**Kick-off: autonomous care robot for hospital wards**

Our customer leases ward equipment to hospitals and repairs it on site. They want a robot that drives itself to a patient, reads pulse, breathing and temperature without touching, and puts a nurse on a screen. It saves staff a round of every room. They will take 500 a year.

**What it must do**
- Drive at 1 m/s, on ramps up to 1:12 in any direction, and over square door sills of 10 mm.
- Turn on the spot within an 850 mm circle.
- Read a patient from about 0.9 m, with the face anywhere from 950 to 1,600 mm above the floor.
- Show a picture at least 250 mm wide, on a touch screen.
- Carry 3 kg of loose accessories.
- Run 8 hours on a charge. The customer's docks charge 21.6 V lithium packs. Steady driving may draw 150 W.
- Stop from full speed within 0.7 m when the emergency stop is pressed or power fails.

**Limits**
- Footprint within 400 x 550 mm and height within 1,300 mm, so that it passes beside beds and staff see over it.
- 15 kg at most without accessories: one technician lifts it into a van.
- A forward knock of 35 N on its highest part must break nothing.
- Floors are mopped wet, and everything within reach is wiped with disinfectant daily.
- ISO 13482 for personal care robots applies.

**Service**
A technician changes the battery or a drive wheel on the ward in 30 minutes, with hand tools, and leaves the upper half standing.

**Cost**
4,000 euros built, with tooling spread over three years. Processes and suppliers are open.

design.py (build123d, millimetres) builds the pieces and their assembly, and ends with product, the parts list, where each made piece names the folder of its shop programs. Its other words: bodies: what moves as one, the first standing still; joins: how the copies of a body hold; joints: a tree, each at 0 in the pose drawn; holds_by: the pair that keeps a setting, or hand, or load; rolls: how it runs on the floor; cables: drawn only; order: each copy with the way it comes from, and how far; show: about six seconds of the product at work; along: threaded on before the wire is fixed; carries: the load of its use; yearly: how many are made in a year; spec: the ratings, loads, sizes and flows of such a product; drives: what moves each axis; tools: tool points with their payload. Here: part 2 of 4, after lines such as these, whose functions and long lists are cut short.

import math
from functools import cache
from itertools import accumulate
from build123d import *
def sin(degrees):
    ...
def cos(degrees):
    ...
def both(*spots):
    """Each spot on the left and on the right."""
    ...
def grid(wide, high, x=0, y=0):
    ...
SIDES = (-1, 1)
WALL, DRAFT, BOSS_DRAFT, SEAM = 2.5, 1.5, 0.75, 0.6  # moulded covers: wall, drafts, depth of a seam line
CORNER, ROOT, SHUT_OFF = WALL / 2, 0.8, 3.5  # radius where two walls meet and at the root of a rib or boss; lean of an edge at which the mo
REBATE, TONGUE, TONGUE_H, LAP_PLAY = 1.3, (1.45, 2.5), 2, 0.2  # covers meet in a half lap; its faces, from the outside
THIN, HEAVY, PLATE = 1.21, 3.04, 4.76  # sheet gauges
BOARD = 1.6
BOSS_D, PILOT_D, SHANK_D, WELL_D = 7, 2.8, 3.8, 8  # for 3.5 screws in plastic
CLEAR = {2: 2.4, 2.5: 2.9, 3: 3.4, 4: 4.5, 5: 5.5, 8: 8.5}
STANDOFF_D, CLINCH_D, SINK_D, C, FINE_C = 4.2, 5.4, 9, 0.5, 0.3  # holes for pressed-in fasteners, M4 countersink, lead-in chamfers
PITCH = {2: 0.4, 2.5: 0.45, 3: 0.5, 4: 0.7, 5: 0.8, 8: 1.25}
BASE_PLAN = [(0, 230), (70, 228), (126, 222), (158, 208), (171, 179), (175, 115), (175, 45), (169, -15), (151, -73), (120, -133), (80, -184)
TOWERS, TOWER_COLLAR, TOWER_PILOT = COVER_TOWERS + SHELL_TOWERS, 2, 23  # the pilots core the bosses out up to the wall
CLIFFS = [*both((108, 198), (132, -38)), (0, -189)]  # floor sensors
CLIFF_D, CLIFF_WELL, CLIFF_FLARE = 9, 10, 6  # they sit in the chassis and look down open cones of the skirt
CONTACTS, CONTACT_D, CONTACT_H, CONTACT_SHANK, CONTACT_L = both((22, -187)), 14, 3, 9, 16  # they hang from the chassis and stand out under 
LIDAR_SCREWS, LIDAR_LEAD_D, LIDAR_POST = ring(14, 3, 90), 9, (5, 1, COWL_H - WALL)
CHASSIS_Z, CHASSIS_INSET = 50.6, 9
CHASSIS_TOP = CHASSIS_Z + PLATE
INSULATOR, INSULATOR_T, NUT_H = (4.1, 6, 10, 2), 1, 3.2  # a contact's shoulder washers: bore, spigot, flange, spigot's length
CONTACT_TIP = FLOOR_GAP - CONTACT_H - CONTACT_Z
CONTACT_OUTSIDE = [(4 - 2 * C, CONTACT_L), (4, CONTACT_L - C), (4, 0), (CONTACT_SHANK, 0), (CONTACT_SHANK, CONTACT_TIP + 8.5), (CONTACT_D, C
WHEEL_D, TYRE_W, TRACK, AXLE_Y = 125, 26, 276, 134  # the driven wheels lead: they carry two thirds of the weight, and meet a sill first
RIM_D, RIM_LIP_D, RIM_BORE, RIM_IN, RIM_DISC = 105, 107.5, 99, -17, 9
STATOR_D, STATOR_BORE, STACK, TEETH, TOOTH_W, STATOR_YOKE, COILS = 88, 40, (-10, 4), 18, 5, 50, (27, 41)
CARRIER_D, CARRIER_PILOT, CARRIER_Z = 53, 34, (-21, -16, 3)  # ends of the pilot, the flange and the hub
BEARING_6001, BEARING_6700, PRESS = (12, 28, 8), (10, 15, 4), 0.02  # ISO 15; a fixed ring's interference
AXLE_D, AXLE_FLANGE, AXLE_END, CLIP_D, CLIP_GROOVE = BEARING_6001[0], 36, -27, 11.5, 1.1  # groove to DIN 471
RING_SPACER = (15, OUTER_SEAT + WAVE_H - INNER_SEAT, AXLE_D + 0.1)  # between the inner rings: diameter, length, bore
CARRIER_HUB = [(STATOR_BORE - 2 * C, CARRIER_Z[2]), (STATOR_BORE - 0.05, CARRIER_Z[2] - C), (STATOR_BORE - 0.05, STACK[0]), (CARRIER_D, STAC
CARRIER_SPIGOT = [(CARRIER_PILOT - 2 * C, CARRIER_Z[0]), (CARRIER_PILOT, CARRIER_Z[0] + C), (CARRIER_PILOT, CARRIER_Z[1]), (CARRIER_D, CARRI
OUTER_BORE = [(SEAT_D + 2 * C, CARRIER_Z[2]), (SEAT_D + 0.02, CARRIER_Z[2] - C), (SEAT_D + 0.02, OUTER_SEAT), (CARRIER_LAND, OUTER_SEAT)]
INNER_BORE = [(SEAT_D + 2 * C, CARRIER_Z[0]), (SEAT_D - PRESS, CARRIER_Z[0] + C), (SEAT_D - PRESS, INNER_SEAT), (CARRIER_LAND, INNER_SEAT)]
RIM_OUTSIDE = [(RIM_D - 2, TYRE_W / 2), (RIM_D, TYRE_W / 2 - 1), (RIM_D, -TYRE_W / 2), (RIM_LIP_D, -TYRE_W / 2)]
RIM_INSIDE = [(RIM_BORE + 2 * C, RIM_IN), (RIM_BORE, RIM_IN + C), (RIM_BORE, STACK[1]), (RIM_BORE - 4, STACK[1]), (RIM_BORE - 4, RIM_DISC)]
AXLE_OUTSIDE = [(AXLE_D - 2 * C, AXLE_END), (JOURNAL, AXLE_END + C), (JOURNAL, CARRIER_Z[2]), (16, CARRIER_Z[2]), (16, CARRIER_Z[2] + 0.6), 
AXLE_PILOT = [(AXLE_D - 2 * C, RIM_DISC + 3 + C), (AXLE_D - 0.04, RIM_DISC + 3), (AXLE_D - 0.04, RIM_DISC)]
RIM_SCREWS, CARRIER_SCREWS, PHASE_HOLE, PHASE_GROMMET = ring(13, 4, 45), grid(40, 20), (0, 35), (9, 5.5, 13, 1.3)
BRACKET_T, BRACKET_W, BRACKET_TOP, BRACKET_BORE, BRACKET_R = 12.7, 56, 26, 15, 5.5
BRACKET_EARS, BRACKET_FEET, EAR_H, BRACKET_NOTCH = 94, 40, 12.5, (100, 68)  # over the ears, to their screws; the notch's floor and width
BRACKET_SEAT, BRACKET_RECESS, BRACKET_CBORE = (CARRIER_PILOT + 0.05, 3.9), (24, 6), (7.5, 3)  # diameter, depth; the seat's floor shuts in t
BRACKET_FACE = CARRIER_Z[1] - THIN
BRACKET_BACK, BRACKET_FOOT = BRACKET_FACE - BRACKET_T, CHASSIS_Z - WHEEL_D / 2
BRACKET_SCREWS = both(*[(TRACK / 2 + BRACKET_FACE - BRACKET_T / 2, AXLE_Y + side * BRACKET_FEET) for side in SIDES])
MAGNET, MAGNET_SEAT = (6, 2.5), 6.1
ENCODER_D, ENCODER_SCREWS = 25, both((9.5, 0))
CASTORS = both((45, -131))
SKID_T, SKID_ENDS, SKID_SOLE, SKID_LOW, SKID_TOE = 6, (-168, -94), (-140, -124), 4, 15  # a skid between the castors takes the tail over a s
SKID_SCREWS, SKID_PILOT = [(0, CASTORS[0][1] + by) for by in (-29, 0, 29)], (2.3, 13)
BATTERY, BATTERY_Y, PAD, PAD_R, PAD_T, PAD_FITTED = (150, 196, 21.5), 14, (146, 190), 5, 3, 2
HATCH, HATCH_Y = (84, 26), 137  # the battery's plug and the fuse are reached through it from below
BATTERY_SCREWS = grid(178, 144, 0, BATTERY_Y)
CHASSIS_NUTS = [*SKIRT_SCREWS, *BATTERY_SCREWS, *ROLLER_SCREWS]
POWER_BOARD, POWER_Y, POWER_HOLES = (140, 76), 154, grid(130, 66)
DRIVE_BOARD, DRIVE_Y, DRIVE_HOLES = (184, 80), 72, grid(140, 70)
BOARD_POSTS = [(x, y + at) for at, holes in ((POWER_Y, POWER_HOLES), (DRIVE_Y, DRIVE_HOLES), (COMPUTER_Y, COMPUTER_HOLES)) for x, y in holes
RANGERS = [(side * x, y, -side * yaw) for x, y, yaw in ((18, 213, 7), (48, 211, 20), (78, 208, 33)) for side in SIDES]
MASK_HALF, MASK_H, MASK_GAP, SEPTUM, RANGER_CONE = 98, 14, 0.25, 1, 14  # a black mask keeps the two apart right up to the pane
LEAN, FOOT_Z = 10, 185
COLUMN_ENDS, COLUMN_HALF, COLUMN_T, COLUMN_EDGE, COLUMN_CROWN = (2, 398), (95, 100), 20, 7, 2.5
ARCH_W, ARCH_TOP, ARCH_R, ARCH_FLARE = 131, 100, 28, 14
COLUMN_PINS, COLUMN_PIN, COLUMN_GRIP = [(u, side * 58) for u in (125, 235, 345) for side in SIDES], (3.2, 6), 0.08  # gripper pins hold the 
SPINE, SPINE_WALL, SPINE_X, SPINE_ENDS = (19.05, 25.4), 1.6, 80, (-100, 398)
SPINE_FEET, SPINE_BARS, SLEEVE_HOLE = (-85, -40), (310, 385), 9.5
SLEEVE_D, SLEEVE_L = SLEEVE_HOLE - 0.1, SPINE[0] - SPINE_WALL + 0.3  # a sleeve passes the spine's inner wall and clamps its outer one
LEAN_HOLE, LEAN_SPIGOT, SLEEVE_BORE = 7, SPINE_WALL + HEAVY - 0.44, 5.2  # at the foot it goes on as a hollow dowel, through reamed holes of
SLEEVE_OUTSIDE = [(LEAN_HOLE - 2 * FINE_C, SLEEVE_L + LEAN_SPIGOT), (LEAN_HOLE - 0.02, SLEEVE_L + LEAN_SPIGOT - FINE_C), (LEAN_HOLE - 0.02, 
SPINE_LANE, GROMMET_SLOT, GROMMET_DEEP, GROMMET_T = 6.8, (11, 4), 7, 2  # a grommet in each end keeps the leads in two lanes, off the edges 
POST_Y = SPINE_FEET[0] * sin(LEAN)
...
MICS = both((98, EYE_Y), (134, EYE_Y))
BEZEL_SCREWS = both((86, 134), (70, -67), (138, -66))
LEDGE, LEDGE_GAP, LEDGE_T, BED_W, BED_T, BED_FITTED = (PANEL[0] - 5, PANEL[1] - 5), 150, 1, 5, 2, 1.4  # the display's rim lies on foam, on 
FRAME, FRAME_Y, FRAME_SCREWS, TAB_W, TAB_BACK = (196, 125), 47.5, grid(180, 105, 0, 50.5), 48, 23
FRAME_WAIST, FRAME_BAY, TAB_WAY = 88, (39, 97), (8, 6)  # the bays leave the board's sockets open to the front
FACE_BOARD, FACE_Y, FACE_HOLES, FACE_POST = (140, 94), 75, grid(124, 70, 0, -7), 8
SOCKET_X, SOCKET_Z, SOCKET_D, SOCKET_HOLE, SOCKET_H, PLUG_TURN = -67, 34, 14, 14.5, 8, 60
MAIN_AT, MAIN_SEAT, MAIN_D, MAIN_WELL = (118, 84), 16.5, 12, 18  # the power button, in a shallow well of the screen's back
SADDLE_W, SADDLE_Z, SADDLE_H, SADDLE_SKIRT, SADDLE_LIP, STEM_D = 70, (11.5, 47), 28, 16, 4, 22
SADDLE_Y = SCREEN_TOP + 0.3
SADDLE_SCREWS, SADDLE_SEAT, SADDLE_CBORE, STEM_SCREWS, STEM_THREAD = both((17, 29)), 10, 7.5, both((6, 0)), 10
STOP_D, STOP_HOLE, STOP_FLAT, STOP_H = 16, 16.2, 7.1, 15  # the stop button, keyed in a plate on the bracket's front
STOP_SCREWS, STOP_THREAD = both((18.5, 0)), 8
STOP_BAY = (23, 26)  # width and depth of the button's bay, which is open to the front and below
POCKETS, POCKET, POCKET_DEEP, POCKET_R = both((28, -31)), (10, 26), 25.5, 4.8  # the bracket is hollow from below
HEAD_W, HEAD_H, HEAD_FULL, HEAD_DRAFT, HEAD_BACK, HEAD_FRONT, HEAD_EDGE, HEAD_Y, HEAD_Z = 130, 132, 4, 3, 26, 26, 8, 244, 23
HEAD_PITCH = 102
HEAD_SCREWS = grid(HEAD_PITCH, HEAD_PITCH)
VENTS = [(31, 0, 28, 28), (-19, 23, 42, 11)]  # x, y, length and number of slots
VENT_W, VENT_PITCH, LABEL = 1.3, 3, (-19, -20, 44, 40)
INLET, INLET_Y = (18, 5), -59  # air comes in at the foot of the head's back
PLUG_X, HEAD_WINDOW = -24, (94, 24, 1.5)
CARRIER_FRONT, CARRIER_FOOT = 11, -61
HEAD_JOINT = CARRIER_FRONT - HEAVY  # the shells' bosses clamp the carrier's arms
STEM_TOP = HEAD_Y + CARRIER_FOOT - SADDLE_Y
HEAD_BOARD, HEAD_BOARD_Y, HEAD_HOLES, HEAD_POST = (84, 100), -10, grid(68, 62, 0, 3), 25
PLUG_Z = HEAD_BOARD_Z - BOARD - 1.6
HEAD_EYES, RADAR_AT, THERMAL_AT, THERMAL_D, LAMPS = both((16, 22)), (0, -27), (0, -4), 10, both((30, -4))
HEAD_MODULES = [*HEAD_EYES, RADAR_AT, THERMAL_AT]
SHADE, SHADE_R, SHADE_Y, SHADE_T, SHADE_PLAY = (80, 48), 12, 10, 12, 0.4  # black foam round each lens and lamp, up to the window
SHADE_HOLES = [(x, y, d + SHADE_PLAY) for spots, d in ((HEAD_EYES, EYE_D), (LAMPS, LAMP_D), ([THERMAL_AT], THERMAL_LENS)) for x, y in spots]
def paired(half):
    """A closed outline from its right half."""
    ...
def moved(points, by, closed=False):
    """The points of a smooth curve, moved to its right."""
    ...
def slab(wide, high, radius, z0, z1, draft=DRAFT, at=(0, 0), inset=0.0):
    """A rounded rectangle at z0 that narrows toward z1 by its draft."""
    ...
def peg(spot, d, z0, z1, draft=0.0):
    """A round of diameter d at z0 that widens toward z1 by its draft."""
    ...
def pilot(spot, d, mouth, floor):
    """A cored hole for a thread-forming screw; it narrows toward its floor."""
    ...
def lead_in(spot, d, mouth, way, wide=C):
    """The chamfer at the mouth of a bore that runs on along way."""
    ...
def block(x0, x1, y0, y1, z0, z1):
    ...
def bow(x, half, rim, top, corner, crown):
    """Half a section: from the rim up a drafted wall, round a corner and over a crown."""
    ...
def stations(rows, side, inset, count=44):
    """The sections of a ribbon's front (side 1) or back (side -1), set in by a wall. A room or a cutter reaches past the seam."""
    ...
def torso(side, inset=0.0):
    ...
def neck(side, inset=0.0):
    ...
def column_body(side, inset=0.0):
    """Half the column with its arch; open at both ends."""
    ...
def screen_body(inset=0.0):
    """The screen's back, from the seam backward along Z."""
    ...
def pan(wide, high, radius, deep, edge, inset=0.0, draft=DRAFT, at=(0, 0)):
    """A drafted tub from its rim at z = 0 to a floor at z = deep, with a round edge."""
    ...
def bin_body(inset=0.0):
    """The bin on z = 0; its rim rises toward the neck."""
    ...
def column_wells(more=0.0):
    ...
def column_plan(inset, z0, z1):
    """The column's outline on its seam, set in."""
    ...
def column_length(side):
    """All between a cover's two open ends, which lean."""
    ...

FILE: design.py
def column_cover(side):
    pin, long = COLUMN_PIN
    bosses = [peg(spot, BOSS_D if side > 0 else WELL_D + 4, side * BAR / 2, side * COLUMN_T, BOSS_DRAFT) for spot in COLUMN_SCREWS]
    posts = [peg(spot, 2 * pin if side < 0 else pin + 0.6, side * 0.1, side * COLUMN_T, BOSS_DRAFT) for spot in COLUMN_PINS]
    saddles = [slab(1.5, 2 * SPINE_X + SPINE[0], 0.5, side * (SPINE[1] / 2 + 0.1), side * COLUMN_T, -0.5, (u, 0)) for u in (150, 215, 275)]  # they lie on the spines and stiffen the face
    with BuildPart() as room:
        add(column_body(side, WALL))
        fillet([edge for edge in room.edges() if abs(edge.center().Y) < 1 and abs(edge.center().X - ARCH_TOP) < ARCH_FLARE and side * edge.center().Z > 0], CORNER)  # both edges of the arch's flare
        add(bosses + posts + saddles, mode=Mode.SUBTRACT)
        fillet(room.edges(Select.NEW), ROOT)
    with BuildPart() as cover:
        add(column_body(side))
        add(room.part, mode=Mode.SUBTRACT)
        if side > 0:
            add([pilot(spot, PILOT_D, BAR / 2 - 1, COLUMN_T - WALL + 0.4) for spot in COLUMN_SCREWS], mode=Mode.SUBTRACT)
            add(column_plan(REBATE, 0, TONGUE_H + LAP_PLAY) - column_plan(2 * WALL, -1, 2 * TONGUE_H), mode=Mode.SUBTRACT)
            add([Pos(*spot) * turned((0, -long), (pin - 1, -long), (pin, 1 - long), (pin, 1), (0, 1)) for spot in COLUMN_PINS])
        else:
            add(column_wells() + [peg(spot, SHANK_D, 0, -COLUMN_T / 2) for spot in COLUMN_SCREWS], mode=Mode.SUBTRACT)
            add(column_plan(TONGUE[0], -1, TONGUE_H) - column_plan(TONGUE[1], -2, 2 * TONGUE_H))
            add([peg(spot, pin - COLUMN_GRIP, 0, -long - 1) + pilot(spot, pin - COLUMN_GRIP, -long - 1, WALL + 1.2 - COLUMN_T) for spot in COLUMN_PINS], mode=Mode.SUBTRACT)
        add(column_length(side), mode=Mode.INTERSECT)
    return cover.part


def make_column_front():
    return column_cover(1)


def make_column_back():
    return column_cover(-1)


def along_seam(rows, ends, outer, inner, high):
    """A strip along each side of a ribbon's seam, between two insets, that stands so high toward its front."""
    rows = stations(rows, 1, 0)
    rows = [row for row in rows if ends[0] <= row[0] <= ends[1]]
    return [Solid.make_loft([Wire.make_polygon([(x, side * (half - by), rim + z) for by, z in ((outer, -1), (inner, -1), (inner, high), (outer, high))]) for x, half, rim, *_ in rows]) for side in SIDES]


def tongues(rows, ends):
    return along_seam(rows, ends, *TONGUE, TONGUE_H - LAP_PLAY)


def rebates(rows, ends, more=0.0):
    return along_seam(rows, (ends[0] - 10, ends[1] + 10), REBATE - more, 2 * WALL, TONGUE_H + more)


def chest_seam(side):
    """A V that runs along the chest and the tray."""
    wires = []
    for x, half, rim, top, corner, crown in stations(TORSO_ROWS, 1, 0)[2:-3]:
        z, y = top - crown * (CHEST_SEAM / (half - corner)) ** 2, side * CHEST_SEAM
        wires.append(Wire.make_polygon([(x, y, z - SEAM), (x, y + 1.6, z + 1), (x, y - 1.6, z + 1)]))
    return Solid.make_loft(wires)


def make_chest(drilled=True):
    """The torso's front and the tray."""
    joints = [*((spot, LOWER_JOINT, 16) for spot in LOWER_SCREWS), *((spot, TRAY_BAR.Z + BAR / 2, 10.5) for spot in TRAY_SCREWS)]
    with BuildPart() as room:
        add(torso(1, WALL) & slab(800, 400, 5, -30, 140, at=(400 + WALL, 0)))
        add([peg(spot, BOSS_D, z, z + 32, BOSS_DRAFT) for spot, z, _ in joints], mode=Mode.SUBTRACT)
    with BuildPart() as chest:
        add(torso(1))
        add([chest_seam(side) for side in SIDES], mode=Mode.SUBTRACT)
        add([room.part, *rebates(TORSO_ROWS, TORSO_LAP)], mode=Mode.SUBTRACT)
        add([peg(spot, BOSS_D, z, z + deep - 4, BOSS_DRAFT) for spot, z, deep in joints])
        pilots = [pilot(spot, PILOT_D, z - 1, z + deep) for spot, z, deep in joints]
        yoke, camera = slab(51, 2 * RIB_X + 3, 3, 90, 125, 0, (191.5, 0)), slab(26, 72, 3, 75, 125, 0, (116, 0))
        add([*pilots, yoke, camera, *(TORSO.to_local_coords(peg(spot, CLEAR[4], TRAY_Z - 4, TRAY_Z + 2)) for spot in BIN_SCREWS if drilled)], mode=Mode.SUBTRACT)
    return chest.part


def back_wells(more=0.0):
    return [peg(spot, WELL_D + 2 * more, z - WALL + more, -45, BOSS_DRAFT) for spot, z in BACK_JOINTS]


def make_back():
    """The torso's back and the underside of the tray."""
    with BuildPart() as room:
        add(torso(-1, WALL))
        add([peg(spot, WELL_D + 4, z, -45, BOSS_DRAFT) for spot, z in BACK_JOINTS], mode=Mode.SUBTRACT)
    with BuildPart() as back:
        add(torso(-1))
        add(room.part, mode=Mode.SUBTRACT)
        add(tongues(TORSO_ROWS, TORSO_LAP))
        add(back_wells() + [peg(spot, SHANK_D, z - 4, z + 1) for spot, z in BACK_JOINTS], mode=Mode.SUBTRACT)
        add(slab(92, 2 * COLUMN_HALF[1] + 2, 4, -45, 5, 0, (0, 0)), mode=Mode.SUBTRACT)  # for the column
        with BuildSketch(Plane.XY.offset(-25)):  # sound openings
            with Locations((116, 0)), GridLocations(0, 18, 1, 11):
                SlotOverall(58, 13)
        extrude(amount=65, mode=Mode.SUBTRACT)
    return back.part


def make_cloth():
    with BuildPart() as cloth:
        add(torso(-1, -CLOTH_T - 0.1) & block(*CLOTH_ENDS, -150, 150, -60, 130))
        add(Solid.make_loft([bow(x, half, rim + 3, *rest) for x, half, rim, *rest in stations(TORSO_ROWS, -1, -0.1)]), mode=Mode.SUBTRACT)
    return cloth.part


@cache
def shoulder():
    """All that the neck's covers give way to."""
    body = Solid.make_loft([bow(x, half, rim - 45, top, corner, crown) for x, half, rim, top, corner, crown in stations(TORSO_ROWS, 1, -0.3)])
    return NECK.to_local_coords(TORSO.location * body)


def make_throat():
    """The neck's front; dark, but clear to the depth camera behind its tongue."""
    face = YOKE_BACK + HEAVY
    with BuildPart() as throat:
        add(neck(1))
        add([neck(1, WALL), *rebates(NECK_ROWS, NECK_LAP)], mode=Mode.SUBTRACT)
        add(shoulder(), mode=Mode.SUBTRACT)
        add([peg(spot, BOSS_D, face, 25.5, BOSS_DRAFT) for spot in NECK_SCREWS])
        add([pilot(spot, PILOT_D, face - 1, 21) for spot in NECK_SCREWS], mode=Mode.SUBTRACT)
        add(slab(NECK_WINDOW[1] - NECK_WINDOW[0], 2 * BARREL_HALF + 1.4, 0.5, 16, 45, -1, (sum(NECK_WINDOW) / 2, 0)), mode=Mode.SUBTRACT)
    return throat.part


def make_camera_hood():
    """On the navigation camera's face, and up to the neck's front: a wall between each two of its eyes."""
    wide, high, deep = NAV_CAMERA
    walls = [-wide / 2 + SEPTUM / 2, *((a + d / 2 + b - e / 2) / 2 for (a, d), (b, e) in zip(NAV_EYES, NAV_EYES[1:])), wide / 2 - SEPTUM / 2]
    with BuildPart() as hood:
        add(block(-wide / 2, wide / 2, -high / 2, high / 2, deep, deep + 20))
        add(NAV_PLANE.to_local_coords(NECK.location * neck(1, WALL + MASK_GAP)), mode=Mode.INTERSECT)
        add([block(a + SEPTUM / 2, b - SEPTUM / 2, SEPTUM - high / 2, high / 2 - SEPTUM, deep + 1, deep + 20) for a, b in zip(walls, walls[1:])], mode=Mode.SUBTRACT)
        add([peg((x, 0), d + 0.6, deep, deep + 1) for x, d in NAV_EYES], mode=Mode.SUBTRACT)
    return hood.part


def nape_wells(more=0.0):
    return [peg(spot, WELL_D + 2 * more, YOKE_BACK - WALL + more, -20, BOSS_DRAFT) for spot in NECK_SCREWS]


def make_nape():
    with BuildPart() as room:
        add(neck(-1, WALL) & slab(2 * (NECK_ROWS[-1][0] - WALL), 140, 5, NECK_ROWS[-1][2] + 8, -30))
        add([peg(spot, WELL_D + 4, YOKE_BACK, -20, BOSS_DRAFT) for spot in NECK_SCREWS], mode=Mode.SUBTRACT)
    with BuildPart() as nape:
        add(neck(-1) & block(745, 900, -60, 60, -30, 40))
        add(room.part, mode=Mode.SUBTRACT)
        add(shoulder(), mode=Mode.SUBTRACT)
        add(tongues(NECK_ROWS, NECK_LAP))
        add(nape_wells() + [peg(spot, SHANK_D, YOKE_BACK - 4, 0) for spot in NECK_SCREWS], mode=Mode.SUBTRACT)
    return nape.part


def make_bin():
    with BuildPart() as tub:
        add(bin_body())
        add(bin_body(2), mode=Mode.SUBTRACT)
        add([peg((x, y - BIN_Y), CLEAR[4], -1, 3) for x, y in BIN_SCREWS], mode=Mode.SUBTRACT)
    return tub.part


def cell_walls(side):
    """Two walls that shut a midrange driver off from the subwoofer."""
    (x, y), floor = CELL_CORNER, WALL - BOX_DEEP - 1
    cell = lambda by, z0, z1, draft: slab(BOX[0] / 2, BOX[1], 4, z0, z1, draft, (side * (x + BOX[0] / 4), y + BOX[1] / 2), by)
    return cell(-CELL_WALL / 2, -BAFFLE_T, floor, -0.6) - cell(CELL_WALL / 2, 1 - BAFFLE_T, floor - 1, 0.6)


def make_speaker_box():
    """On the baffle's face; open toward it. Sealant shuts its rim, its cells' walls and the three holes round the leads."""
    floor = -BOX_DEEP + WALL
    tub = lambda inset: Pos(0, 0, -BAFFLE_T) * pan(*BOX, BOX_R, BAFFLE_T - BOX_DEEP, 4, inset)
    with BuildPart() as box:
        add(tub(0))
        add(tub(WALL), mode=Mode.SUBTRACT)
        add([*(cell_walls(side) & tub(WALL / 2) for side in SIDES), *(peg(spot, 6, -BAFFLE_T, floor - 1, 0.5) for spot in BAFFLE_SCREWS)])
        fillet(box.edges(Select.NEW).filter_by(lambda edge: edge.center().Z < -BAFFLE_T - 1), ROOT)
        add([peg((x, y + AMP_Y), 5, -BOX_DEEP - AMP_POST, -BOX_DEEP + 1, 1) for x, y in AMP_HOLES])
        add([pilot(spot, 2.3, 1 - BAFFLE_T, -16) for spot in BAFFLE_SCREWS] + [pilot((x, y + AMP_Y), 1.7, -BOX_DEEP - AMP_POST - 1, -BOX_DEEP + 1) for x, y in AMP_HOLES], mode=Mode.SUBTRACT)
        add([peg(spot, CLEAR[4], floor + 1, -BOX_DEEP - 1) for spot in both((BAR_TAPPED, BOX_BAR_Y))] + [peg(spot, BOX_LEAD_D, floor + 1, -BOX_DEEP - 1) for spot in (WOOFER_LEAD, *MID_LEADS)], mode=Mode.SUBTRACT)
    return box.part


def make_spine_grommet():
    """Its flange lies on the spine's end, at z = 0. A slit lets the leads into each lane."""
    with BuildPart() as piece:
        add([slab(*SPINE, 1, 0, GROMMET_T, 0), slab(*SPINE, 2, 0, -GROMMET_DEEP, DRAFT, inset=SPINE_WALL - 0.15)])
        with BuildSketch():
            with Locations([(0, side * SPINE_LANE) for side in SIDES]):
                SlotOverall(*GROMMET_SLOT)
            with Locations([(0, side * (SPINE_LANE + 4)) for side in SIDES]):
                Rectangle(0.8, 6)
            RectangleRounded(GROMMET_SLOT[0], GROMMET_SLOT[1] + 1, 1)  # cored out
        extrude(amount=GROMMET_DEEP, both=True, mode=Mode.SUBTRACT)
    return piece.part


def screen_wells(more=0.0):
    return [*(peg(spot, 5 + 2 * more, BEZEL_JOINT + SCREEN_WALL - more, 40, BOSS_DRAFT) for spot in BEZEL_SCREWS), peg(MAIN_AT, MAIN_WELL + 2 * more, MAIN_SEAT - more, 40, 3)]


def ledge():
    """The thin wall under the display's rim."""
    top, middle = SCREEN_SEAM - PANEL_BACK + BED_FITTED, (0, DISPLAY_Y)
    wall = slab(*LEDGE, 3, top, 40, -0.5, middle, -LEDGE_T / 2) - slab(*LEDGE, 3, top, 40, 0.5, middle, LEDGE_T / 2)
    return wall - slab(LEDGE_GAP, 20, 1, top - 1, 41, 0.5, (0, DISPLAY_Y + LEDGE[1] / 2))


def tab_notch():
    """For the frame's tab; its sides lean"""
    return slab(TAB_W + 1, 10, 0.5, SCREEN_SEAM - TAB_BACK + 0.5, -1, -SHUT_OFF, (0, SCREEN_TOP))


def make_screen_back(drilled=True):
    frame = SCREEN_SEAM - ARM_L
    with BuildPart() as room:
        add(screen_body(SCREEN_WALL))
        add([peg(spot, 8, BEZEL_JOINT, 40, BOSS_DRAFT) for spot in BEZEL_SCREWS] + [peg(spot, 6, frame, 40, BOSS_DRAFT) for spot in FRAME_SCREWS], mode=Mode.SUBTRACT)
        add([ledge(), peg(MAIN_AT, MAIN_WELL + 2 * SCREEN_WALL, MAIN_SEAT - SCREEN_WALL, 40, 3)], mode=Mode.SUBTRACT)
    with BuildPart() as back:
        add(screen_body())
        add(room.part, mode=Mode.SUBTRACT)
        add(screen_wells() + [peg(spot, 2.5, 0, 5) for spot in BEZEL_SCREWS] + [pilot(spot, 2.3, frame - 1, frame + 7.5) for spot in FRAME_SCREWS], mode=Mode.SUBTRACT)
        add(slab(2 * BARREL_HALF + 1, ARM_Y[1] - ARM_Y[0] + 1, 0.5, 15, 30, 0, (0, sum(ARM_Y) / 2)), mode=Mode.SUBTRACT)  # for the knuckle's arm
        add([tab_notch(), peg(MAIN_AT, MAIN_D + 0.2, MAIN_SEAT - SCREEN_WALL - 1, MAIN_SEAT + 1)], mode=Mode.SUBTRACT)
        if drilled:
            add(Solid.make_cylinder(SOCKET_HOLE / 2, 10, Plane((-SOCKET_X, SCREEN_TOP - 6, SCREEN_SEAM - SOCKET_Z), z_dir=(0, 1, 0))), mode=Mode.SUBTRACT)
        with BuildSketch(Plane.XY.offset(10)):  # vents
            with Locations(both((76, -22))), GridLocations(4, 0, 8, 1):
                SlotOverall(18, 1.6, rotation=90)
        extrude(amount=15, mode=Mode.SUBTRACT)
    return back.part


def bezel_body(inset=0.0):
    return pan(SCREEN_W, SCREEN_H, SCREEN_R, BEZEL_T - 0.1, 2.5, inset, at=(0, SCREEN_Y))


def make_bezel():
    """On the seam."""
    with BuildPart() as bezel:
        with Locations((0, 0, 0.1)):
            add(bezel_body())
            add(bezel_body(SCREEN_WALL), mode=Mode.SUBTRACT)
        add([peg(spot, 4.6, -BEZEL_JOINT, BEZEL_T - 1, 1) for spot in BEZEL_SCREWS])
        add([pilot(spot, 1.9, -BEZEL_JOINT - 1, BEZEL_T - 0.9) for spot in BEZEL_SCREWS], mode=Mode.SUBTRACT)
        with BuildSketch():
            with Locations((0, DISPLAY_Y)):
                RectangleRounded(*WINDOW, WINDOW_R)
            with Locations((EMITTER[0], EYE_Y)):
                RectangleRounded(*EMITTER[1:], 1)
            for x, d in EYES:
                with Locations((x, EYE_Y)):
                    Circle(d / 2)
            with Locations(MICS):
                Circle(0.6)
        extrude(amount=BEZEL_T + 1, mode=Mode.SUBTRACT)
        add([peg((x, EYE_Y), d + 2 * EYE_RING, BEZEL_T - EYE_RING_DEEP, BEZEL_T + 1) for x, d in RINGED_EYES], mode=Mode.SUBTRACT)
    return bezel.part


def cushion(by, z):
    """The head's outline, set in: four conics, so that its sides bulge a little."""
    a, b = HEAD_W / 2 - by, HEAD_H / 2 - by
    return Wire([Edge.make_bezier((sx * a, 0, z), (sx * a, sy * b, z), (0, sy * b, z), weights=[1, HEAD_FULL, 1]) for sx, sy in ((1, 1), (-1, 1), (-1, -1), (1, -1))])


def head_body(side, inset=0.0):
    deep = (HEAD_FRONT if side > 0 else HEAD_BACK) - inset
    body = Solid.make_loft([cushion(inset, -side * inset), cushion(inset + (deep + inset) * sin(HEAD_DRAFT), side * deep)], ruled=True)
    return body.fillet(HEAD_EDGE - inset, body.faces().sort_by(Axis.Z)[-1 if side > 0 else 0].edges())


def stem_hole():
    return Solid.make_cylinder(STEM_D / 2 + 0.3, 8, Plane((0, -HEAD_H / 2 - 2, 0), z_dir=(0, 1, 0)))


def plug_hole(far=0.0):
    return Plane.XZ * slab(16, 8.4, 3, HEAD_H / 2 - 7, HEAD_H / 2 + 2 + far, -1, (PLUG_X, PLUG_Z))


def head_wells(more=0.0):
    return [peg(spot, 6.2 + 2 * more, HEAD_JOINT - WALL + more, -HEAD_BACK - 2, 0.6) for spot in HEAD_SCREWS]


def make_head_back():
    with BuildPart() as room:
        add(head_body(-1, WALL))
        add([peg(spot, 9.6, HEAD_JOINT, -HEAD_BACK - 2, 0.5) for spot in HEAD_SCREWS], mode=Mode.SUBTRACT)
    with BuildPart() as back:
        add(head_body(-1))
        add(room.part, mode=Mode.SUBTRACT)
        add([peg(spot, 9.6, HEAD_JOINT, -1, 0.5) for spot in HEAD_SCREWS])
        add(head_wells() + [peg(spot, 3.2, HEAD_JOINT - 4, HEAD_JOINT + 1) for spot in HEAD_SCREWS] + [stem_hole(), plug_hole()], mode=Mode.SUBTRACT)
        add(slab(*INLET, 1.5, -HEAD_BACK - 1, HEAD_EDGE - HEAD_BACK, at=(0, INLET_Y)), mode=Mode.SUBTRACT)
        with BuildSketch(Plane.XY.offset(-HEAD_BACK)):
            for x, y, long, count in VENTS:
                with Locations((x, y)), GridLocations(0, VENT_PITCH, 1, count):
                    SlotOverall(long, VENT_W)
        extrude(amount=WALL, mode=Mode.SUBTRACT)
        with BuildSketch(Plane.XY.offset(-HEAD_BACK)), Locations(LABEL[:2]):
            RectangleRounded(*LABEL[2:], 2)
        extrude(amount=0.3, mode=Mode.SUBTRACT)
    return back.part


def make_head_front():
    side, radius, thick = HEAD_WINDOW
    with BuildPart() as front:
        add(head_body(1))
        add(head_body(1, WALL), mode=Mode.SUBTRACT)
        add([peg(spot, 6, CARRIER_FRONT, HEAD_FRONT - 1.5, 0.5) for spot in HEAD_SCREWS])
        add([pilot(spot, 2.3, CARRIER_FRONT - 1, HEAD_FRONT - WALL) for spot in HEAD_SCREWS] + [stem_hole()], mode=Mode.SUBTRACT)
        with BuildSketch(Plane.XY.offset(HEAD_FRONT)):
            RectangleRounded(side + 0.4, side + 0.4, radius + 0.2)
        extrude(amount=-thick, mode=Mode.SUBTRACT)
        with BuildSketch(Plane.XY.offset(HEAD_FRONT)):
            RectangleRounded(side - 10, side - 10, radius - 5)
        extrude(amount=-WALL, mode=Mode.SUBTRACT)
    return front.part


# ---------------------------------------------------------------- sheet metal

def holes(spots, d):
    """Circles, taken out of the open sketch."""
    with Locations([spot[:2] for spot in spots]):
        Circle(d / 2, mode=Mode.SUBTRACT)


def fold(corner, heading, thick, long):
    """A square bend of one thickness' radius. It starts from the sheet's underside at corner, runs on along heading, and turns up; it is long to the right of heading."""
    across = Vector(heading).cross(Vector(0, 0, 1))
    section = Face(Wire.make_polygon([Vector(corner) + across * a + Vector(0, 0, b) for a, b in ((0, 0), (long, 0), (long, thick), (0, thick))]))
    return Solid.revolve(section, 90, Axis(Vector(corner) + Vector(0, 0, 2 * thick), across))


def ranger_spots(x, y, yaw):
    """A range sensor's screw and its peg."""
    return [(x + side * 5 * cos(yaw), y + side * 5 * sin(yaw)) for side in SIDES]


def make_chassis():
    edge = moved(paired(BASE_PLAN), CHASSIS_INSET, True)
    notch = TRACK / 2 + BRACKET_FACE - 0.6
    with BuildPart() as plate:
        with BuildSketch():
            Polygon(*[(round(x), round(y)) for x, y in edge[::-1]], align=None)
            with Locations(both((notch + 40, AXLE_Y + WHEEL_D / 2))):
                RectangleRounded(80, 2 * WHEEL_D + 6, 6, mode=Mode.SUBTRACT)
            with Locations(both((BRACKET_NOTCH[0] + 20, AXLE_Y))):
                RectangleRounded(40, BRACKET_NOTCH[1], 6, mode=Mode.SUBTRACT)
            with Locations((0, HATCH_Y)):
                RectangleRounded(*HATCH, 6, mode=Mode.SUBTRACT)
            holes(TOWERS, 17)
            holes(CLIFFS, CLIFF_D)
            holes(CONTACTS, INSULATOR[1] + 0.1)
            holes(CASTORS, CLEAR[8])
            holes(SKID_SCREWS, CLEAR[3])
            holes(CHASSIS_NUTS, CLINCH_D)
            holes(BOARD_POSTS, STANDOFF_D)
            holes(BRACKET_SCREWS, CLEAR[5])
            holes(POST_SCREWS, CLEAR[4])
            holes([spot for ranger in RANGERS for spot in ranger_spots(*ranger)], CLEAR[3])
        extrude(amount=PLATE)
    return plate.part


def hat(half, long, high, t, brim):
    """A hat section on its crown; half is its inner half width, and its brims end that much further out."""
    solids = [block(t - half, half - t, -long / 2, long / 2, 0, t)]
    for side in SIDES:
        bend = fold((side * (half - t), side * long / 2, 0), (side, 0, 0), t, long)
        solids += [bend, bend.rotate(Axis((side * (half + t / 2), 0, high / 2), (0, 1, 0)), 180)]
        solids += [block(side * half, side * (half + t), -long / 2, long / 2, 2 * t, high - 2 * t), block(side * (half + 2 * t), side * (half + brim), -long / 2, long / 2, high - t, high)]
    return solids


def make_skid():
    """Drawn in side view: x forward, y up."""
    (tail, nose), (heel, toe) = SKID_ENDS, SKID_SOLE
    with BuildPart() as skid:
        with BuildSketch() as side:
            Polygon((tail, CHASSIS_Z), (tail, SKID_TOE), (heel, SKID_LOW), (toe, SKID_LOW), (nose, SKID_TOE), (nose, CHASSIS_Z), align=None)
            fillet(side.vertices().sort_by(Axis.Y)[:4], 5)
        extrude(amount=SKID_T)
        add([Plane.XZ * drilled((y, SKID_T / 2), SKID_PILOT[0], -CHASSIS_Z, SKID_PILOT[1], 0.3) for _, y in SKID_SCREWS], mode=Mode.SUBTRACT)
    return skid.part


def make_battery_tray():
    """A hat section with a stop turned up at each end; on its underside."""
    t, end, high = THIN, BATTERY[1] / 2 + 0.5, BATTERY[2] + PAD_FITTED + THIN
    with BuildPart() as tray:
        add(hat(BATTERY[0] / 2 + 1.5, 166, high, t, 20))
        add(block(-20, 20, -end, end, 0, t))
        for side in SIDES:
            add(fold((-side * 20, side * end, 0), (0, side, 0), t, 40))
            add(block(-20, 20, side * (end + t), side * (end + 2 * t), 2 * t, 14))
        add([peg((x, y - BATTERY_Y), CLEAR[4], high - 2, high + 1) for x, y in BATTERY_SCREWS], mode=Mode.SUBTRACT)
    return tray.part


def make_battery_pad():
    """Soft open-cell foam, which the tray squeezes by a third."""
    with BuildPart() as pad:
        with BuildSketch():
            RectangleRounded(*PAD, PAD_R)
        extrude(amount=PAD_T)
    return pad.part

def make_display_tape():
    """The soft bed of the display, sticky on both sides."""
    with BuildPart() as tape:
        with BuildSketch():
            RectangleRounded(*PANEL[:2], WINDOW_R)
            RectangleRounded(*WINDOW, WINDOW_R, mode=Mode.SUBTRACT)
        extrude(amount=FOAM_T)
    return tape.part


def bed_corners():
    """A frame that is open at its top."""
    (a, b), (c, d) = [[(size + way * BED_W) / 2 for size in LEDGE] for way in (1, -1)]
    half = [(a, -b), (a, b), (LEDGE_GAP / 2, b), (LEDGE_GAP / 2, d), (c, d), (c, -d)]
    return half + [(-x, y) for x, y in half[::-1]]


def make_display_pad():
    """Firm foam on the back of the display's rim, which the ledge squeezes by a third."""
    with BuildPart() as pad:
        with BuildSketch() as sketch:
            Polygon(*bed_corners(), align=None)
            fillet(sketch.vertices(), WINDOW_R)
        extrude(amount=BED_T)
    return pad.part


def make_spine_bracket():
    """An angle for either side: its foot points along +x, and the spine lies against x = 0."""
    t, high = HEAVY, POST_TOP - CHASSIS_TOP
    with BuildPart() as bracket:
        with BuildSketch():
            with Locations((2 * t, 0)):
                foot = Rectangle(POST_FOOT - 2 * t, POST_W, align=(Align.MIN, Align.CENTER))
            fillet(foot.vertices().group_by(Axis.X)[-1], 5)
            holes([(x - POST_X, y - POST_Y) for x, y in POST_SCREWS if x > 0], CLINCH_D)
        extrude(amount=t)
        add(fold((2 * t, -POST_W / 2, 0), (-1, 0, 0), t, POST_W))
        with BuildSketch(Plane.YZ) as upright:
            Polygon((POST_W / 2, 2 * t), (POST_W / 2, 22), (17, high), (-17, high), (-POST_W / 2, 22), (-POST_W / 2, 2 * t), align=None)
            fillet(upright.vertices().group_by(Axis.Y)[-1], 6)
            holes(POST_BOLTS, LEAN_HOLE)
        extrude(amount=t)
    return bracket.part


def dowel_spots():
    """In side view, for each bar but the lowest, which is bolted between the spines beforehand."""
    return [tuple(bar.from_local_coords((0, *spot)))[1:] for bar in BARS[1:] for spot in DOWELS]


def make_rib():
    """Drawn in side view: x forward, y up. The fork at its foot drops over the lowest bar's bolt."""
    half = CLEAR[5] / 2
    with BuildPart() as rib:
        with BuildSketch() as side:
            Polygon(*RIB, align=None)
            fillet(side.vertices(), 5)
            holes([(bar.origin.Y, bar.origin.Z) for bar in BARS], CLEAR[5])
            with Locations(Location((BARS[0].origin.Y, BARS[0].origin.Z), -LEAN)):
                Polygon((half, 0), (-half, 0), (-half, -10), (-half - 3, -18), (half + 3, -18), (half, -10), align=None, mode=Mode.SUBTRACT)
            holes(dowel_spots(), DOWEL_HOLE)
            holes(YOKE_BOLTS, CLEAR[4])
            for way, size in zip(RIB_WAYS, RIB_GROMMETS):
                holes([way], size[0])
        extrude(amount=HEAVY)
    return rib.part


def stop_slot():
    """The angles about the tilt axis of the slot's ends, which stop the pin just past each limit."""
    past = OVERRUN - math.degrees(PIN_PLAY / PIN_R)
    return [PIN_ANGLE + TILT_RANGE[0] - past, PIN_ANGLE + TILT_RANGE[1] + past]


def make_yoke():
    """In the neck's frame; its web lies behind, its cheeks reach forward and up to the axis."""
    t, root = HEAVY, YOKE_BACK + 2 * HEAVY
    web = YOKE_WEB[1] - YOKE_WEB[0]
    with BuildPart() as yoke:
        with BuildSketch(Plane.XY.offset(YOKE_BACK)):
            with Locations((sum(YOKE_WEB) / 2, 0)):
                Rectangle(web, 2 * (RIB_X - 2 * t))
            holes(NECK_SCREWS, SHANK_D)
            holes([CLIP_SCREW], CLINCH_D)
        extrude(amount=t)
        for side in SIDES:
            add(fold((YOKE_WEB[side < 0], side * (RIB_X - 2 * t), YOKE_BACK), (0, side, 0), t, web))
            with BuildSketch(Plane((0, side * (RIB_X - t / 2), 0), x_dir=(0, 0, 1), z_dir=(0, 1, 0))) as cheek:
                Polygon(*YOKE_CHEEK, (root, 850), (root, YOKE_CHEEK[0][1]), align=None)
                fillet(cheek.vertices(), 4)
                holes(YOKE_BOLTS, CLINCH_D)
                holes([PIVOT[1:]], HUB_SEAT)
                holes([(PIVOT[1] + x, PIVOT[2] + y) for x, y in HUB_SCREWS], 3)
                SlotArc(Edge.make_circle(PIN_R, Plane((*PIVOT[1:], 0)), *stop_slot()), PIN_D + 2 * PIN_PLAY, mode=Mode.SUBTRACT)
            extrude(amount=t / 2, both=True)
        add([Plane.XZ * lead_in((PIVOT[2], PIVOT[1]), HUB_SEAT, side * RIB_X, -side, FINE_C) for side in SIDES], mode=Mode.SUBTRACT)
    return yoke.part


def make_screen_frame():
    """On its front face, Z backward and X to the right; the tab at its top carries the head."""
    t, knee = HEAVY, SADDLE_Y - 2 * HEAVY
    deep = ARM_L + t - TAB_BACK
    with BuildPart() as frame:
        with BuildSketch():
            with Locations((0, FRAME_Y)):
                RectangleRounded(*FRAME, 8)
            Rectangle(TAB_W, knee, align=(Align.CENTER, Align.MIN))
            holes([(x, y) for y, x in ARM_SCREWS], CLEAR[4])
            holes(FRAME_SCREWS, 3.2)
            holes([(x, y + FACE_Y) for x, y in FACE_HOLES], STANDOFF_D)
            with Locations(both((FRAME[0] / 2, sum(FRAME_BAY) / 2))):
                RectangleRounded(FRAME[0] - FRAME_WAIST, FRAME_BAY[1] - FRAME_BAY[0], 6, mode=Mode.SUBTRACT)
        extrude(amount=t)
        add(fold((-TAB_W / 2, knee, 0), (0, 1, 0), t, TAB_W))
        with BuildSketch(Plane.XZ.offset(-SADDLE_Y)):
            with Locations((0, 2 * t)):
                Rectangle(TAB_W, deep - 2 * t, align=(Align.CENTER, Align.MIN))
            holes([(x, ARM_L + t - z) for x, z in SADDLE_SCREWS], CLINCH_D)
            with Locations((0, deep)):
                RectangleRounded(TAB_WAY[0], 2 * TAB_WAY[1], 3, mode=Mode.SUBTRACT)  # for the stop button's lead
        extrude(amount=t)
    return frame.part


def module_screws(x, y):
    return [(x + side * 9, y) for side in SIDES]


def make_sensor_carrier():
    """On its front face, Z backward; its foot stands on the head's stem, and its four arms carry the shells."""
    t, knee = HEAVY, CARRIER_FOOT + 2 * HEAVY
    with BuildPart() as carrier:
        with BuildSketch():
            with Locations((0, 3)):
                RectangleRounded(82, 90, 6)
            Rectangle(34, -knee, align=(Align.CENTER, Align.MAX))
            for side in SIDES:
                SlotCenterToCenter(HEAD_PITCH / cos(45), 10, rotation=45 * side)
            holes(HEAD_SCREWS, 3.2)
            holes(HEAD_HOLES, STANDOFF_D)
            holes([spot for module in HEAD_MODULES for spot in module_screws(*module)], CLEAR[2])
            holes([(x, y - 1) for x, y in HEAD_MODULES], 7)
        extrude(amount=t)
        add(fold((17, knee, 0), (0, -1, 0), t, 34))
        with BuildSketch(Plane.XZ.offset(-CARRIER_FOOT - t)):
            with Locations((0, 2 * t)):
                Rectangle(34, 16, align=(Align.CENTER, Align.MIN))
            holes([(x, CARRIER_FRONT) for x, _ in STEM_SCREWS], CLEAR[4])
        extrude(amount=t)
    return carrier.part


def speaker_screws():
    return [*grid(WOOFER[3], WOOFER[3]), *(spot for x, y in MIDS for spot in grid(MIDRANGE[3], MIDRANGE[3], x, y))]


def make_baffle():
    with BuildPart() as baffle:
        with BuildSketch():
            RectangleRounded(*BOX, BOX_R)
            holes([(0, 0)], WOOFER[2])
            holes(MIDS, MIDRANGE[2])
            holes(TWEETERS, TWEETER_D - 4)
            with Locations(RADIATORS):
                SlotOverall(RADIATOR[0] - 5, RADIATOR[1] - 5, mode=Mode.SUBTRACT)
            holes(BAFFLE_SCREWS, 3.2)
            holes(speaker_screws(), 2.2)
        extrude(amount=-BAFFLE_T)
    return baffle.part


def make_mat():
    with BuildPart() as mat:
        with BuildSketch() as sketch:
            Rectangle(*MAT)
            fillet(sketch.vertices().group_by(Axis.Y)[0], MAT_R[0])
            fillet(sketch.vertices().group_by(Axis.Y)[-1], MAT_R[1])
            for spot in MAT_HOLES:
                holes([spot], spot[2])
        extrude(amount=MAT_T)
    return mat.part


def make_head_window():
    """Smoked, so that the cameras see through it; its thickness lets the 60 GHz radar through, and the thermal sensor has an opening."""
    side, radius, thick = HEAD_WINDOW
    with BuildPart() as window:
        with BuildSketch():
            RectangleRounded(side, side, radius)
            holes([THERMAL_AT], THERMAL_D)
        extrude(amount=thick)
    return window.part


def make_head_shade():
    """Soft foam, sticky toward the window, which the modules squeeze by a third."""
    with BuildPart() as shade:
        with BuildSketch():
            with Locations((0, SHADE_Y)):
                RectangleRounded(*SHADE, SHADE_R)
            for x, y, d in SHADE_HOLES:
                holes([(x, y)], d)
        extrude(amount=SHADE_T)
    return shade.part


def make_stop_plate():
    """About the stop button, whose flat it takes."""
    with BuildPart() as plate:
        with BuildSketch():
            with Locations((0, SADDLE_H / 2 - STOP_H)):
                RectangleRounded(SADDLE_W, SADDLE_H, 2)
            add(d_shape(STOP_HOLE, STOP_FLAT), mode=Mode.SUBTRACT)
            holes(STOP_SCREWS, CLEAR[3])
        extrude(amount=HEAVY)
    return plate.part


def make_wheel_cover():
    with BuildPart() as cover:
        with BuildSketch():
            Circle(RIM_BORE / 2 - 0.75)
            holes([(0, 0)], CARRIER_PILOT + 0.4)
            holes(CARRIER_SCREWS, CLEAR[4])
            holes([PHASE_HOLE], PHASE_GROMMET[0])
        extrude(amount=THIN)
    return cover.part


def pcb(size, spots, radius=3):
    with BuildPart() as board:
        with BuildSketch():
            RectangleRounded(*size, radius)
            holes(spots, 2.2 if size == AMP_BOARD else 3.2)
        extrude(amount=BOARD)
    return board.part


def make_power_board():
    return pcb(POWER_BOARD, POWER_HOLES)


def make_drive_board():
    return pcb(DRIVE_BOARD, DRIVE_HOLES)


def make_amplifier_board():
    return pcb(AMP_BOARD, AMP_HOLES)


def make_interface_board():
    return pcb(FACE_BOARD, FACE_HOLES)


def make_head_board():
    return pcb(HEAD_BOARD, [(x, y - HEAD_BOARD_Y) for x, y in HEAD_HOLES], 6)


def make_encoder_board():
    with BuildPart() as board:
        with BuildSketch():
            Circle(ENCODER_D / 2)
            holes(ENCODER_SCREWS, 2.2)
        extrude(amount=BOARD)
    return board.part


# ---------------------------------------------------------------- turned, milled and sawn pieces

def turned(*profile):
    """A section of (diameter, z) corners, revolved about Z."""
    with BuildPart() as piece:
        with BuildSketch(Plane.XZ):
            Polygon(*[(d / 2, z) for d, z in profile], align=None)
        revolve(axis=Axis.Z)
    return piece.part


def drilled(spot, d, top, deep, point=0.18):
    """A blind hole from top, downward if deep is negative, that ends in the drill's point."""
    way = math.copysign(1, deep)
    return peg(spot, d, top - way, top + deep) + Solid.make_cone(d / 2, 0, point * d, Plane((*spot[:2], top + deep), z_dir=(0, 0, way)))


def threaded(spot, d, top, deep, point=0.3):
    """A blind metric thread; the tap drill goes three pitches further."""
    return peg(spot, d, top, top + deep) + drilled(spot, d - PITCH[d], top, deep + math.copysign(3 * PITCH[d], deep), point)


def make_stator_carrier():
    with BuildPart() as carrier:
        add(turned(*CARRIER_SPIGOT, *CARRIER_HUB[::-1], *OUTER_BORE, *INNER_BORE[::-1]))
        add([peg(spot, 4, CARRIER_Z[1], STACK[0]) for spot in CARRIER_SCREWS], mode=Mode.SUBTRACT)  # M4
    return carrier.part


def make_rim():
    out = TYRE_W / 2
    with BuildPart() as rim:
        add(turned((RIM_LIP_D, RIM_IN), *RIM_OUTSIDE[::-1], (AXLE_D, out), (AXLE_D, RIM_DISC + FINE_C), (AXLE_D + 2 * FINE_C, RIM_DISC), *RIM_INSIDE[::-1]))
        with Locations((0, 0, out)), Locations(RIM_SCREWS):
            CounterSinkHole(CLEAR[4] / 2, SINK_D / 2, out - RIM_DISC, 90)
    return rim.part


def make_axle():
    """Of austenitic steel, which leaves the field of the encoder's magnet alone."""
    with BuildPart() as axle:
        add(turned((0, AXLE_END), *AXLE_OUTSIDE, (AXLE_FLANGE, RIM_DISC), *AXLE_PILOT[::-1], (0, AXLE_PILOT[0][1])))
        add([tube(CLIP_D, 15, CARRIER_Z[0] - CLIP_GROOVE, CARRIER_Z[0]), peg((0, 0), MAGNET_SEAT, AXLE_END, AXLE_END + MAGNET[1])], mode=Mode.SUBTRACT)
        add([peg(spot, 4, CARRIER_Z[2], RIM_DISC) for spot in RIM_SCREWS], mode=Mode.SUBTRACT)  # M4
    return axle.part


def make_tyre():
    with BuildPart() as tyre:
        with BuildSketch(Plane.XZ) as section:
            with Locations((RIM_D / 2, 0)):
                Rectangle((WHEEL_D - RIM_D) / 2, TYRE_W, align=(Align.MIN, Align.CENTER))
            fillet(section.vertices().group_by(Axis.X)[-1], 7)
        revolve(axis=Axis.Z)
    return tyre.part


def bracket_outline():
    half = [(BRACKET_EARS / 2, BRACKET_FOOT - EAR_H), (BRACKET_EARS / 2, BRACKET_FOOT), (BRACKET_W / 2, BRACKET_FOOT), (BRACKET_W / 2, BRACKET_TOP)]
    with BuildSketch() as face:
        Polygon(*half, *[(-x, y) for x, y in half[::-1]], align=None)
        fillet(face.vertices().filter_by(lambda v: abs(v.X) < BRACKET_FEET), BRACKET_R)
    return face.sketch


def make_motor_bracket():
    """In the wheel's frame."""
    with BuildPart() as bracket:
        with BuildSketch(Plane.XY.offset(BRACKET_BACK)):
            add(bracket_outline())
            holes([(0, 0)], BRACKET_BORE)
            holes(CARRIER_SCREWS, CLEAR[4])
            holes(ENCODER_SCREWS, 2)  # M2
        extrude(amount=BRACKET_T)
        add([*(peg((0, 0), d, BRACKET_FACE, BRACKET_FACE - deep) for d, deep in (BRACKET_SEAT, BRACKET_RECESS)), lead_in((0, 0), BRACKET_SEAT[0], BRACKET_FACE, -1)], mode=Mode.SUBTRACT)
        add([peg(spot, BRACKET_CBORE[0], BRACKET_BACK, BRACKET_BACK + BRACKET_CBORE[1]) for spot in CARRIER_SCREWS], mode=Mode.SUBTRACT)
        add([Plane.XZ * peg((side * BRACKET_FEET, BRACKET_BACK + BRACKET_T / 2), 5, -BRACKET_FOOT, EAR_H - BRACKET_FOOT) for side in SIDES], mode=Mode.SUBTRACT)  # M5
    return bracket.part


def make_contact():
    """A charging post with an M4 thread, on its shoulder."""
    with BuildPart() as contact:
        add(turned((0, CONTACT_TIP), (CONTACT_D - 2, CONTACT_TIP), (CONTACT_D, CONTACT_TIP + 1), *CONTACT_OUTSIDE[::-1], (0, CONTACT_L)))
    return contact.part


def make_spine():
    """In the column's frame; its outer wall lies toward +Y."""
    with BuildPart() as spine:
        with BuildSketch(Plane.YZ.offset(SPINE_ENDS[0])):
            Rectangle(*SPINE)
            Rectangle(SPINE[0] - 2 * SPINE_WALL, SPINE[1] - 2 * SPINE_WALL, mode=Mode.SUBTRACT)
        extrude(amount=SPINE_ENDS[1] - SPINE_ENDS[0])
        for places, d in ((SPINE_FEET, LEAN_HOLE), (SPINE_BARS, CLEAR[5])):
            with Locations(Plane.XZ), Locations([(u, 0) for u in places]):
                Cylinder(d / 2, SPINE[0], mode=Mode.SUBTRACT)
                Cylinder(SLEEVE_HOLE / 2, SPINE[0], align=(Align.CENTER, Align.CENTER, Align.MIN), mode=Mode.SUBTRACT)
    return spine.part


def make_cross_bar():
    with BuildPart() as bar:
        Box(BAR_L, BAR, BAR)
        with Locations(both((BAR_CLEAR, 0))):
            Cylinder(SHANK_D / 2, BAR, mode=Mode.SUBTRACT)
        with Locations(Plane.XZ), Locations(both((BAR_TAPPED, 0))):
            Cylinder(2, BAR, mode=Mode.SUBTRACT)  # M4
        add([Plane.YZ * threaded((0, 0), 5, side * BAR_L / 2, -side * BAR_THREAD) for side in SIDES], mode=Mode.SUBTRACT)
        add([Plane.YZ * drilled(spot, DOWEL[0] - PRESS, -BAR_L / 2, DOWEL_DEEP + 1, 0.3) for spot in DOWELS], mode=Mode.SUBTRACT)
    return bar.part


def bush(d, long, bore):
    with BuildPart() as piece:
        add(turned((bore, 0), (d - 2 * C, 0), (d, C), (d, long - C), (d - 2 * C, long), (bore, long)))
    return piece.part


def make_bearing_spacer():
    return bush(*RING_SPACER)


def make_spacer():
    """From the rib to the spine's outer wall; its spigot sticks in the inner one."""
    with BuildPart() as spacer:
        add(turned((CLEAR[5], 0), (SPACER_D - 2 * C, 0), (SPACER_D, C), *SPACER_OUTSIDE[::-1], (CLEAR[5], SPACER_L)))
    return spacer.part


def make_spine_sleeve():
    """Keeps a bolt from crushing the spine, and dowels the spine to its bracket."""
    with BuildPart() as sleeve:
        add(turned((SLEEVE_BORE, 0), (SLEEVE_D - 2 * C, 0), (SLEEVE_D, C), *SLEEVE_OUTSIDE[::-1], (SLEEVE_BORE, SLEEVE_OUTSIDE[0][1])))
    return sleeve.part


def make_lidar_post():
    d, wall, long = LIDAR_POST
    with BuildPart() as post:
        with BuildSketch():
            Circle(d / 2)
            Circle(d / 2 - wall, mode=Mode.SUBTRACT)
        extrude(amount=long)
    return post.part


def knuckle_profile():
    """The barrel and the arm, seen along the tilt axis."""
    with BuildSketch() as profile:
        Circle(BARREL_R)
        Polygon((0, 0), (BARREL_R * sin(11), -BARREL_R * cos(11)), (26, ARM_Y[0]), (ARM_L, ARM_Y[0]), (ARM_L, ARM_Y[1]), (0, ARM_Y[1]), align=None)
        fillet(profile.vertices().filter_by(lambda v: 5 < v.X < 30), 8.5)
    return profile.sketch


def make_knuckle():
    """The barrel holds the gear motor; the arm carries the screen, and the harness runs through both."""
    floor, wide, top = WIRE_SLOT
    with BuildPart() as knuckle:
        extrude(knuckle_profile(), amount=BARREL_HALF, both=True)
        add([peg((0, 0), CAP_D, -BARREL_HALF, CAP_FACE), peg((0, 0), MOTOR_BORE, CAP_FACE, MOTOR_FACE), peg((0, 0), MOTOR_PILOT + 0.1, MOTOR_FACE, BARREL_HALF)], mode=Mode.SUBTRACT)
        add(peg((0, 0), TILT_SEAT, BARREL_HALF - BEARING_6700[2], BARREL_HALF), mode=Mode.SUBTRACT)
        with Locations((0, 0, BARREL_HALF)), Locations(MOTOR_SCREWS):
            CounterBoreHole(CLEAR[2.5] / 2, MOTOR_CBORE[0] / 2, MOTOR_CBORE[1], BARREL_HALF - MOTOR_FACE)
        add(drilled(PIN_AT, PIN_BORE, BARREL_HALF, -PIN_HOLE), mode=Mode.SUBTRACT)
        add([lead_in((0, 0), CAP_D, -BARREL_HALF, 1), lead_in((0, 0), MOTOR_BORE, CAP_FACE, 1, FINE_C), lead_in((0, 0), TILT_SEAT, BARREL_HALF, -1, FINE_C), lead_in(PIN_AT, PIN_BORE, BARREL_HALF, -1, FINE_C)], mode=Mode.SUBTRACT)
        add([Plane.YZ * peg(LOCK_AT, 3, 0, LOCK_THREAD), Plane.YZ * peg(LOCK_AT, CLEAR[3], LOCK_THREAD, ARM_L)], mode=Mode.SUBTRACT)  # M3
        add([Plane.YZ * threaded(spot, 4, ARM_L, -ARM_THREAD, 0.18) for spot in ARM_SCREWS], mode=Mode.SUBTRACT)
        add(Plane.YZ * peg((0, WIRE_WAY), WIRE_WAY_D, 0, ARM_L), mode=Mode.SUBTRACT)
        add(block(WIRE_EXIT, ARM_L, 0, ARM_Y[1], WIRE_WAY - WIRE_WAY_D / 2, WIRE_WAY + WIRE_WAY_D / 2), mode=Mode.SUBTRACT)
        with BuildSketch(Plane.YZ.offset(floor)), Locations((top, WIRE_WAY)):
            RectangleRounded(2 * BARREL_R, wide, 3.2, align=(Align.MAX, Align.CENTER))
        extrude(amount=-BARREL_R, mode=Mode.SUBTRACT)
    return knuckle.part


def make_knuckle_cap():
    with BuildPart() as cap:
        add(turned((CAP_FIT, -BARREL_HALF), (CAP_FIT, CAP_FACE - C), (CAP_FIT - 2 * C, CAP_FACE), (CAP_BORE[-1][0], CAP_FACE), *CAP_BORE[::-1]))
        add([threaded(spot, 2, CAP_FACE, -CAP_THREAD) for spot in ENCODER_SCREWS], mode=Mode.SUBTRACT)
    return cap.part


def flanged(*profile):
    """A turned piece that is screwed to the yoke's cheek."""
    with BuildPart() as hub:
        add(turned(*profile))
        add([peg(spot, CLEAR[3], RIB_X, RIB_X + HUB_T) for spot in HUB_SCREWS], mode=Mode.SUBTRACT)
    return hub.part


def make_clutch_collar():
    return flanged(*HUB_SPIGOT, (HUB_D, RIB_X + HUB_T), (HUB_SEAT, RIB_X + HUB_T), (HUB_SEAT, COLLAR_END), (COLLAR_BORE[-1][0], COLLAR_END), *COLLAR_BORE[::-1])


def d_shape(d, flat):
    """A round with a flat toward +X."""
    with BuildSketch() as shape:
        Circle(d / 2)
        with Locations((flat, 0)):
            Rectangle(d, d, align=(Align.MIN, Align.CENTER), mode=Mode.SUBTRACT)
    return shape.sketch


def make_drive_hub():
    """Hardened, since the clutch ring slips on it. Retaining compound fills the play of its D-hole."""
    d, end = DRIVE_HUB_D, DRIVE_HUB_END
    with BuildPart() as hub:
        add(turned((0, end), (d - 2 * C, end), (d, end + C), (d, COLLAR_END - C), (d - 2 * C, COLLAR_END), (0, COLLAR_END)))
        extrude(d_shape(SHAFT_D + 2 * SHAFT_PLAY, SHAFT_FLAT + SHAFT_PLAY), amount=COLLAR_END, mode=Mode.SUBTRACT)
        add(lead_in((0, 0), 2 * SHAFT_FLAT, end, 1, 1), mode=Mode.SUBTRACT)
    return hub.part


def make_sensor_hub():
    with BuildPart() as hub:
        add(flanged((0, SENSOR_HUB_END), *HUB_JOURNAL, *HUB_SPIGOT, (HUB_D, RIB_X + HUB_T), (0, RIB_X + HUB_T)))
        add(peg((0, 0), MAGNET_SEAT, SENSOR_HUB_END, SENSOR_HUB_END + MAGNET[1]), mode=Mode.SUBTRACT)
    return hub.part


def saddle_outline():
    with BuildSketch() as plan, Locations((0, -sum(SADDLE_Z) / 2)):
        RectangleRounded(SADDLE_W, SADDLE_Z[1] - SADDLE_Z[0], 2)
    return plan.sketch


def make_saddle():
    """The head's bracket, on the top of the screen: Z up, Y backward. Its lip hangs down the screen's back."""
    with BuildPart() as saddle:
        with BuildSketch(Plane.XY.offset(-SADDLE_SKIRT)):
            add(saddle_outline())
        extrude(amount=SADDLE_SKIRT + SADDLE_H)
        add(block(-SADDLE_W, SADDLE_W, -SADDLE_Z[1], -SADDLE_Z[0] - SADDLE_LIP, 0, -SADDLE_SKIRT), mode=Mode.SUBTRACT)
        add(peg((0, -HEAD_Z), STEM_D, SADDLE_H, STEM_TOP))
        with BuildSketch(), Locations(POCKETS):
            RectangleRounded(*POCKET, POCKET_R)
        extrude(amount=POCKET_DEEP, mode=Mode.SUBTRACT)
        with BuildSketch(Plane.XZ.offset(SADDLE_Z[1])):
            RectangleRounded(STOP_BAY[0], 2 * POCKET_DEEP, POCKET_R)
        extrude(amount=-STOP_BAY[1], mode=Mode.SUBTRACT)
        add([Plane.XZ * threaded((x, STOP_H), 3, SADDLE_Z[1], -STOP_THREAD, 0.18) for x, _ in STOP_SCREWS], mode=Mode.SUBTRACT)
        with Locations((0, 0, SADDLE_H)), Locations([(x, -z) for x, z in SADDLE_SCREWS]):
            CounterBoreHole(CLEAR[4] / 2, SADDLE_CBORE / 2, SADDLE_H - SADDLE_SEAT, SADDLE_H)
        add([threaded((x, -HEAD_Z), 4, STEM_TOP, -STEM_THREAD, 0.18) for x, _ in STEM_SCREWS], mode=Mode.SUBTRACT)
    return saddle.part


# ---------------------------------------------------------------- bought pieces

HEADS = {"ISO7380": {3: (5.7, 1.65), 4: (7.6, 2.2), 5: (9.5, 2.75)}, "ISO4762": {2: (3.8, 2), 2.5: (4.5, 2.5), 3: (5.5, 3), 4: (7, 4), 5: (8.5, 5)}, "TAPPING": {2.2: (4.2, 1.8), 2.9: (5.5, 2.4), 3.5: (6.6, 2.9)}, "ISO10642": {4: (8.96, 2.48)}}


@cache
def screw(standard, d, long):
    wide, high = HEADS[standard][d]
    head = {"ISO7380": [(wide, 0), (wide, 0.15 * high), (0.85 * wide, 0.55 * high), (0.5 * wide, high)], "ISO4762": [(wide, 0), (wide, 0.9 * high), (0.92 * wide, high)], "TAPPING": [(wide, 0), (wide, 0.5 * high), (0.68 * wide, high)], "ISO10642": [(d, -high), (wide, 0)]}[standard]
    point, top = (0.8 * d, 0.2 * d) if standard == "TAPPING" else (0.12 * d, 0.77 * d), head[-1][1]
    with BuildPart() as piece:
        add(turned((0, -long), (point[1], -long), (d, point[0] - long), *([(d, 0)] if top else []), *head, (0, top)))
        with BuildSketch(Plane.XY.offset(top)):
            if standard == "TAPPING":
                Rectangle(0.55 * wide, 0.13 * wide)
                Rectangle(0.13 * wide, 0.55 * wide)
            else:
                RegularPolygon(0.36 * d, 6)
        extrude(amount=-0.55 * high, mode=Mode.SUBTRACT)
    return piece.part


def tube(inside, outside, z0, z1):
    return turned((inside, z0), (outside, z0), (outside, z1), (inside, z1))


def nut(d, flats, high, collar=0.0):
    with BuildPart() as piece:
        with BuildSketch():
            RegularPolygon(flats / 2, 6, major_radius=False)
        extrude(amount=high)
        if collar:
            add(peg((0, 0), 0.88 * flats, high, high + collar))
        Hole(d / 2)
    return piece.part


def make_clinch_nut():
    return turned((4, -0.9), (CLINCH_D, -0.9), (CLINCH_D, 0), (7.9, 0), (7.9, 2), (4, 2))
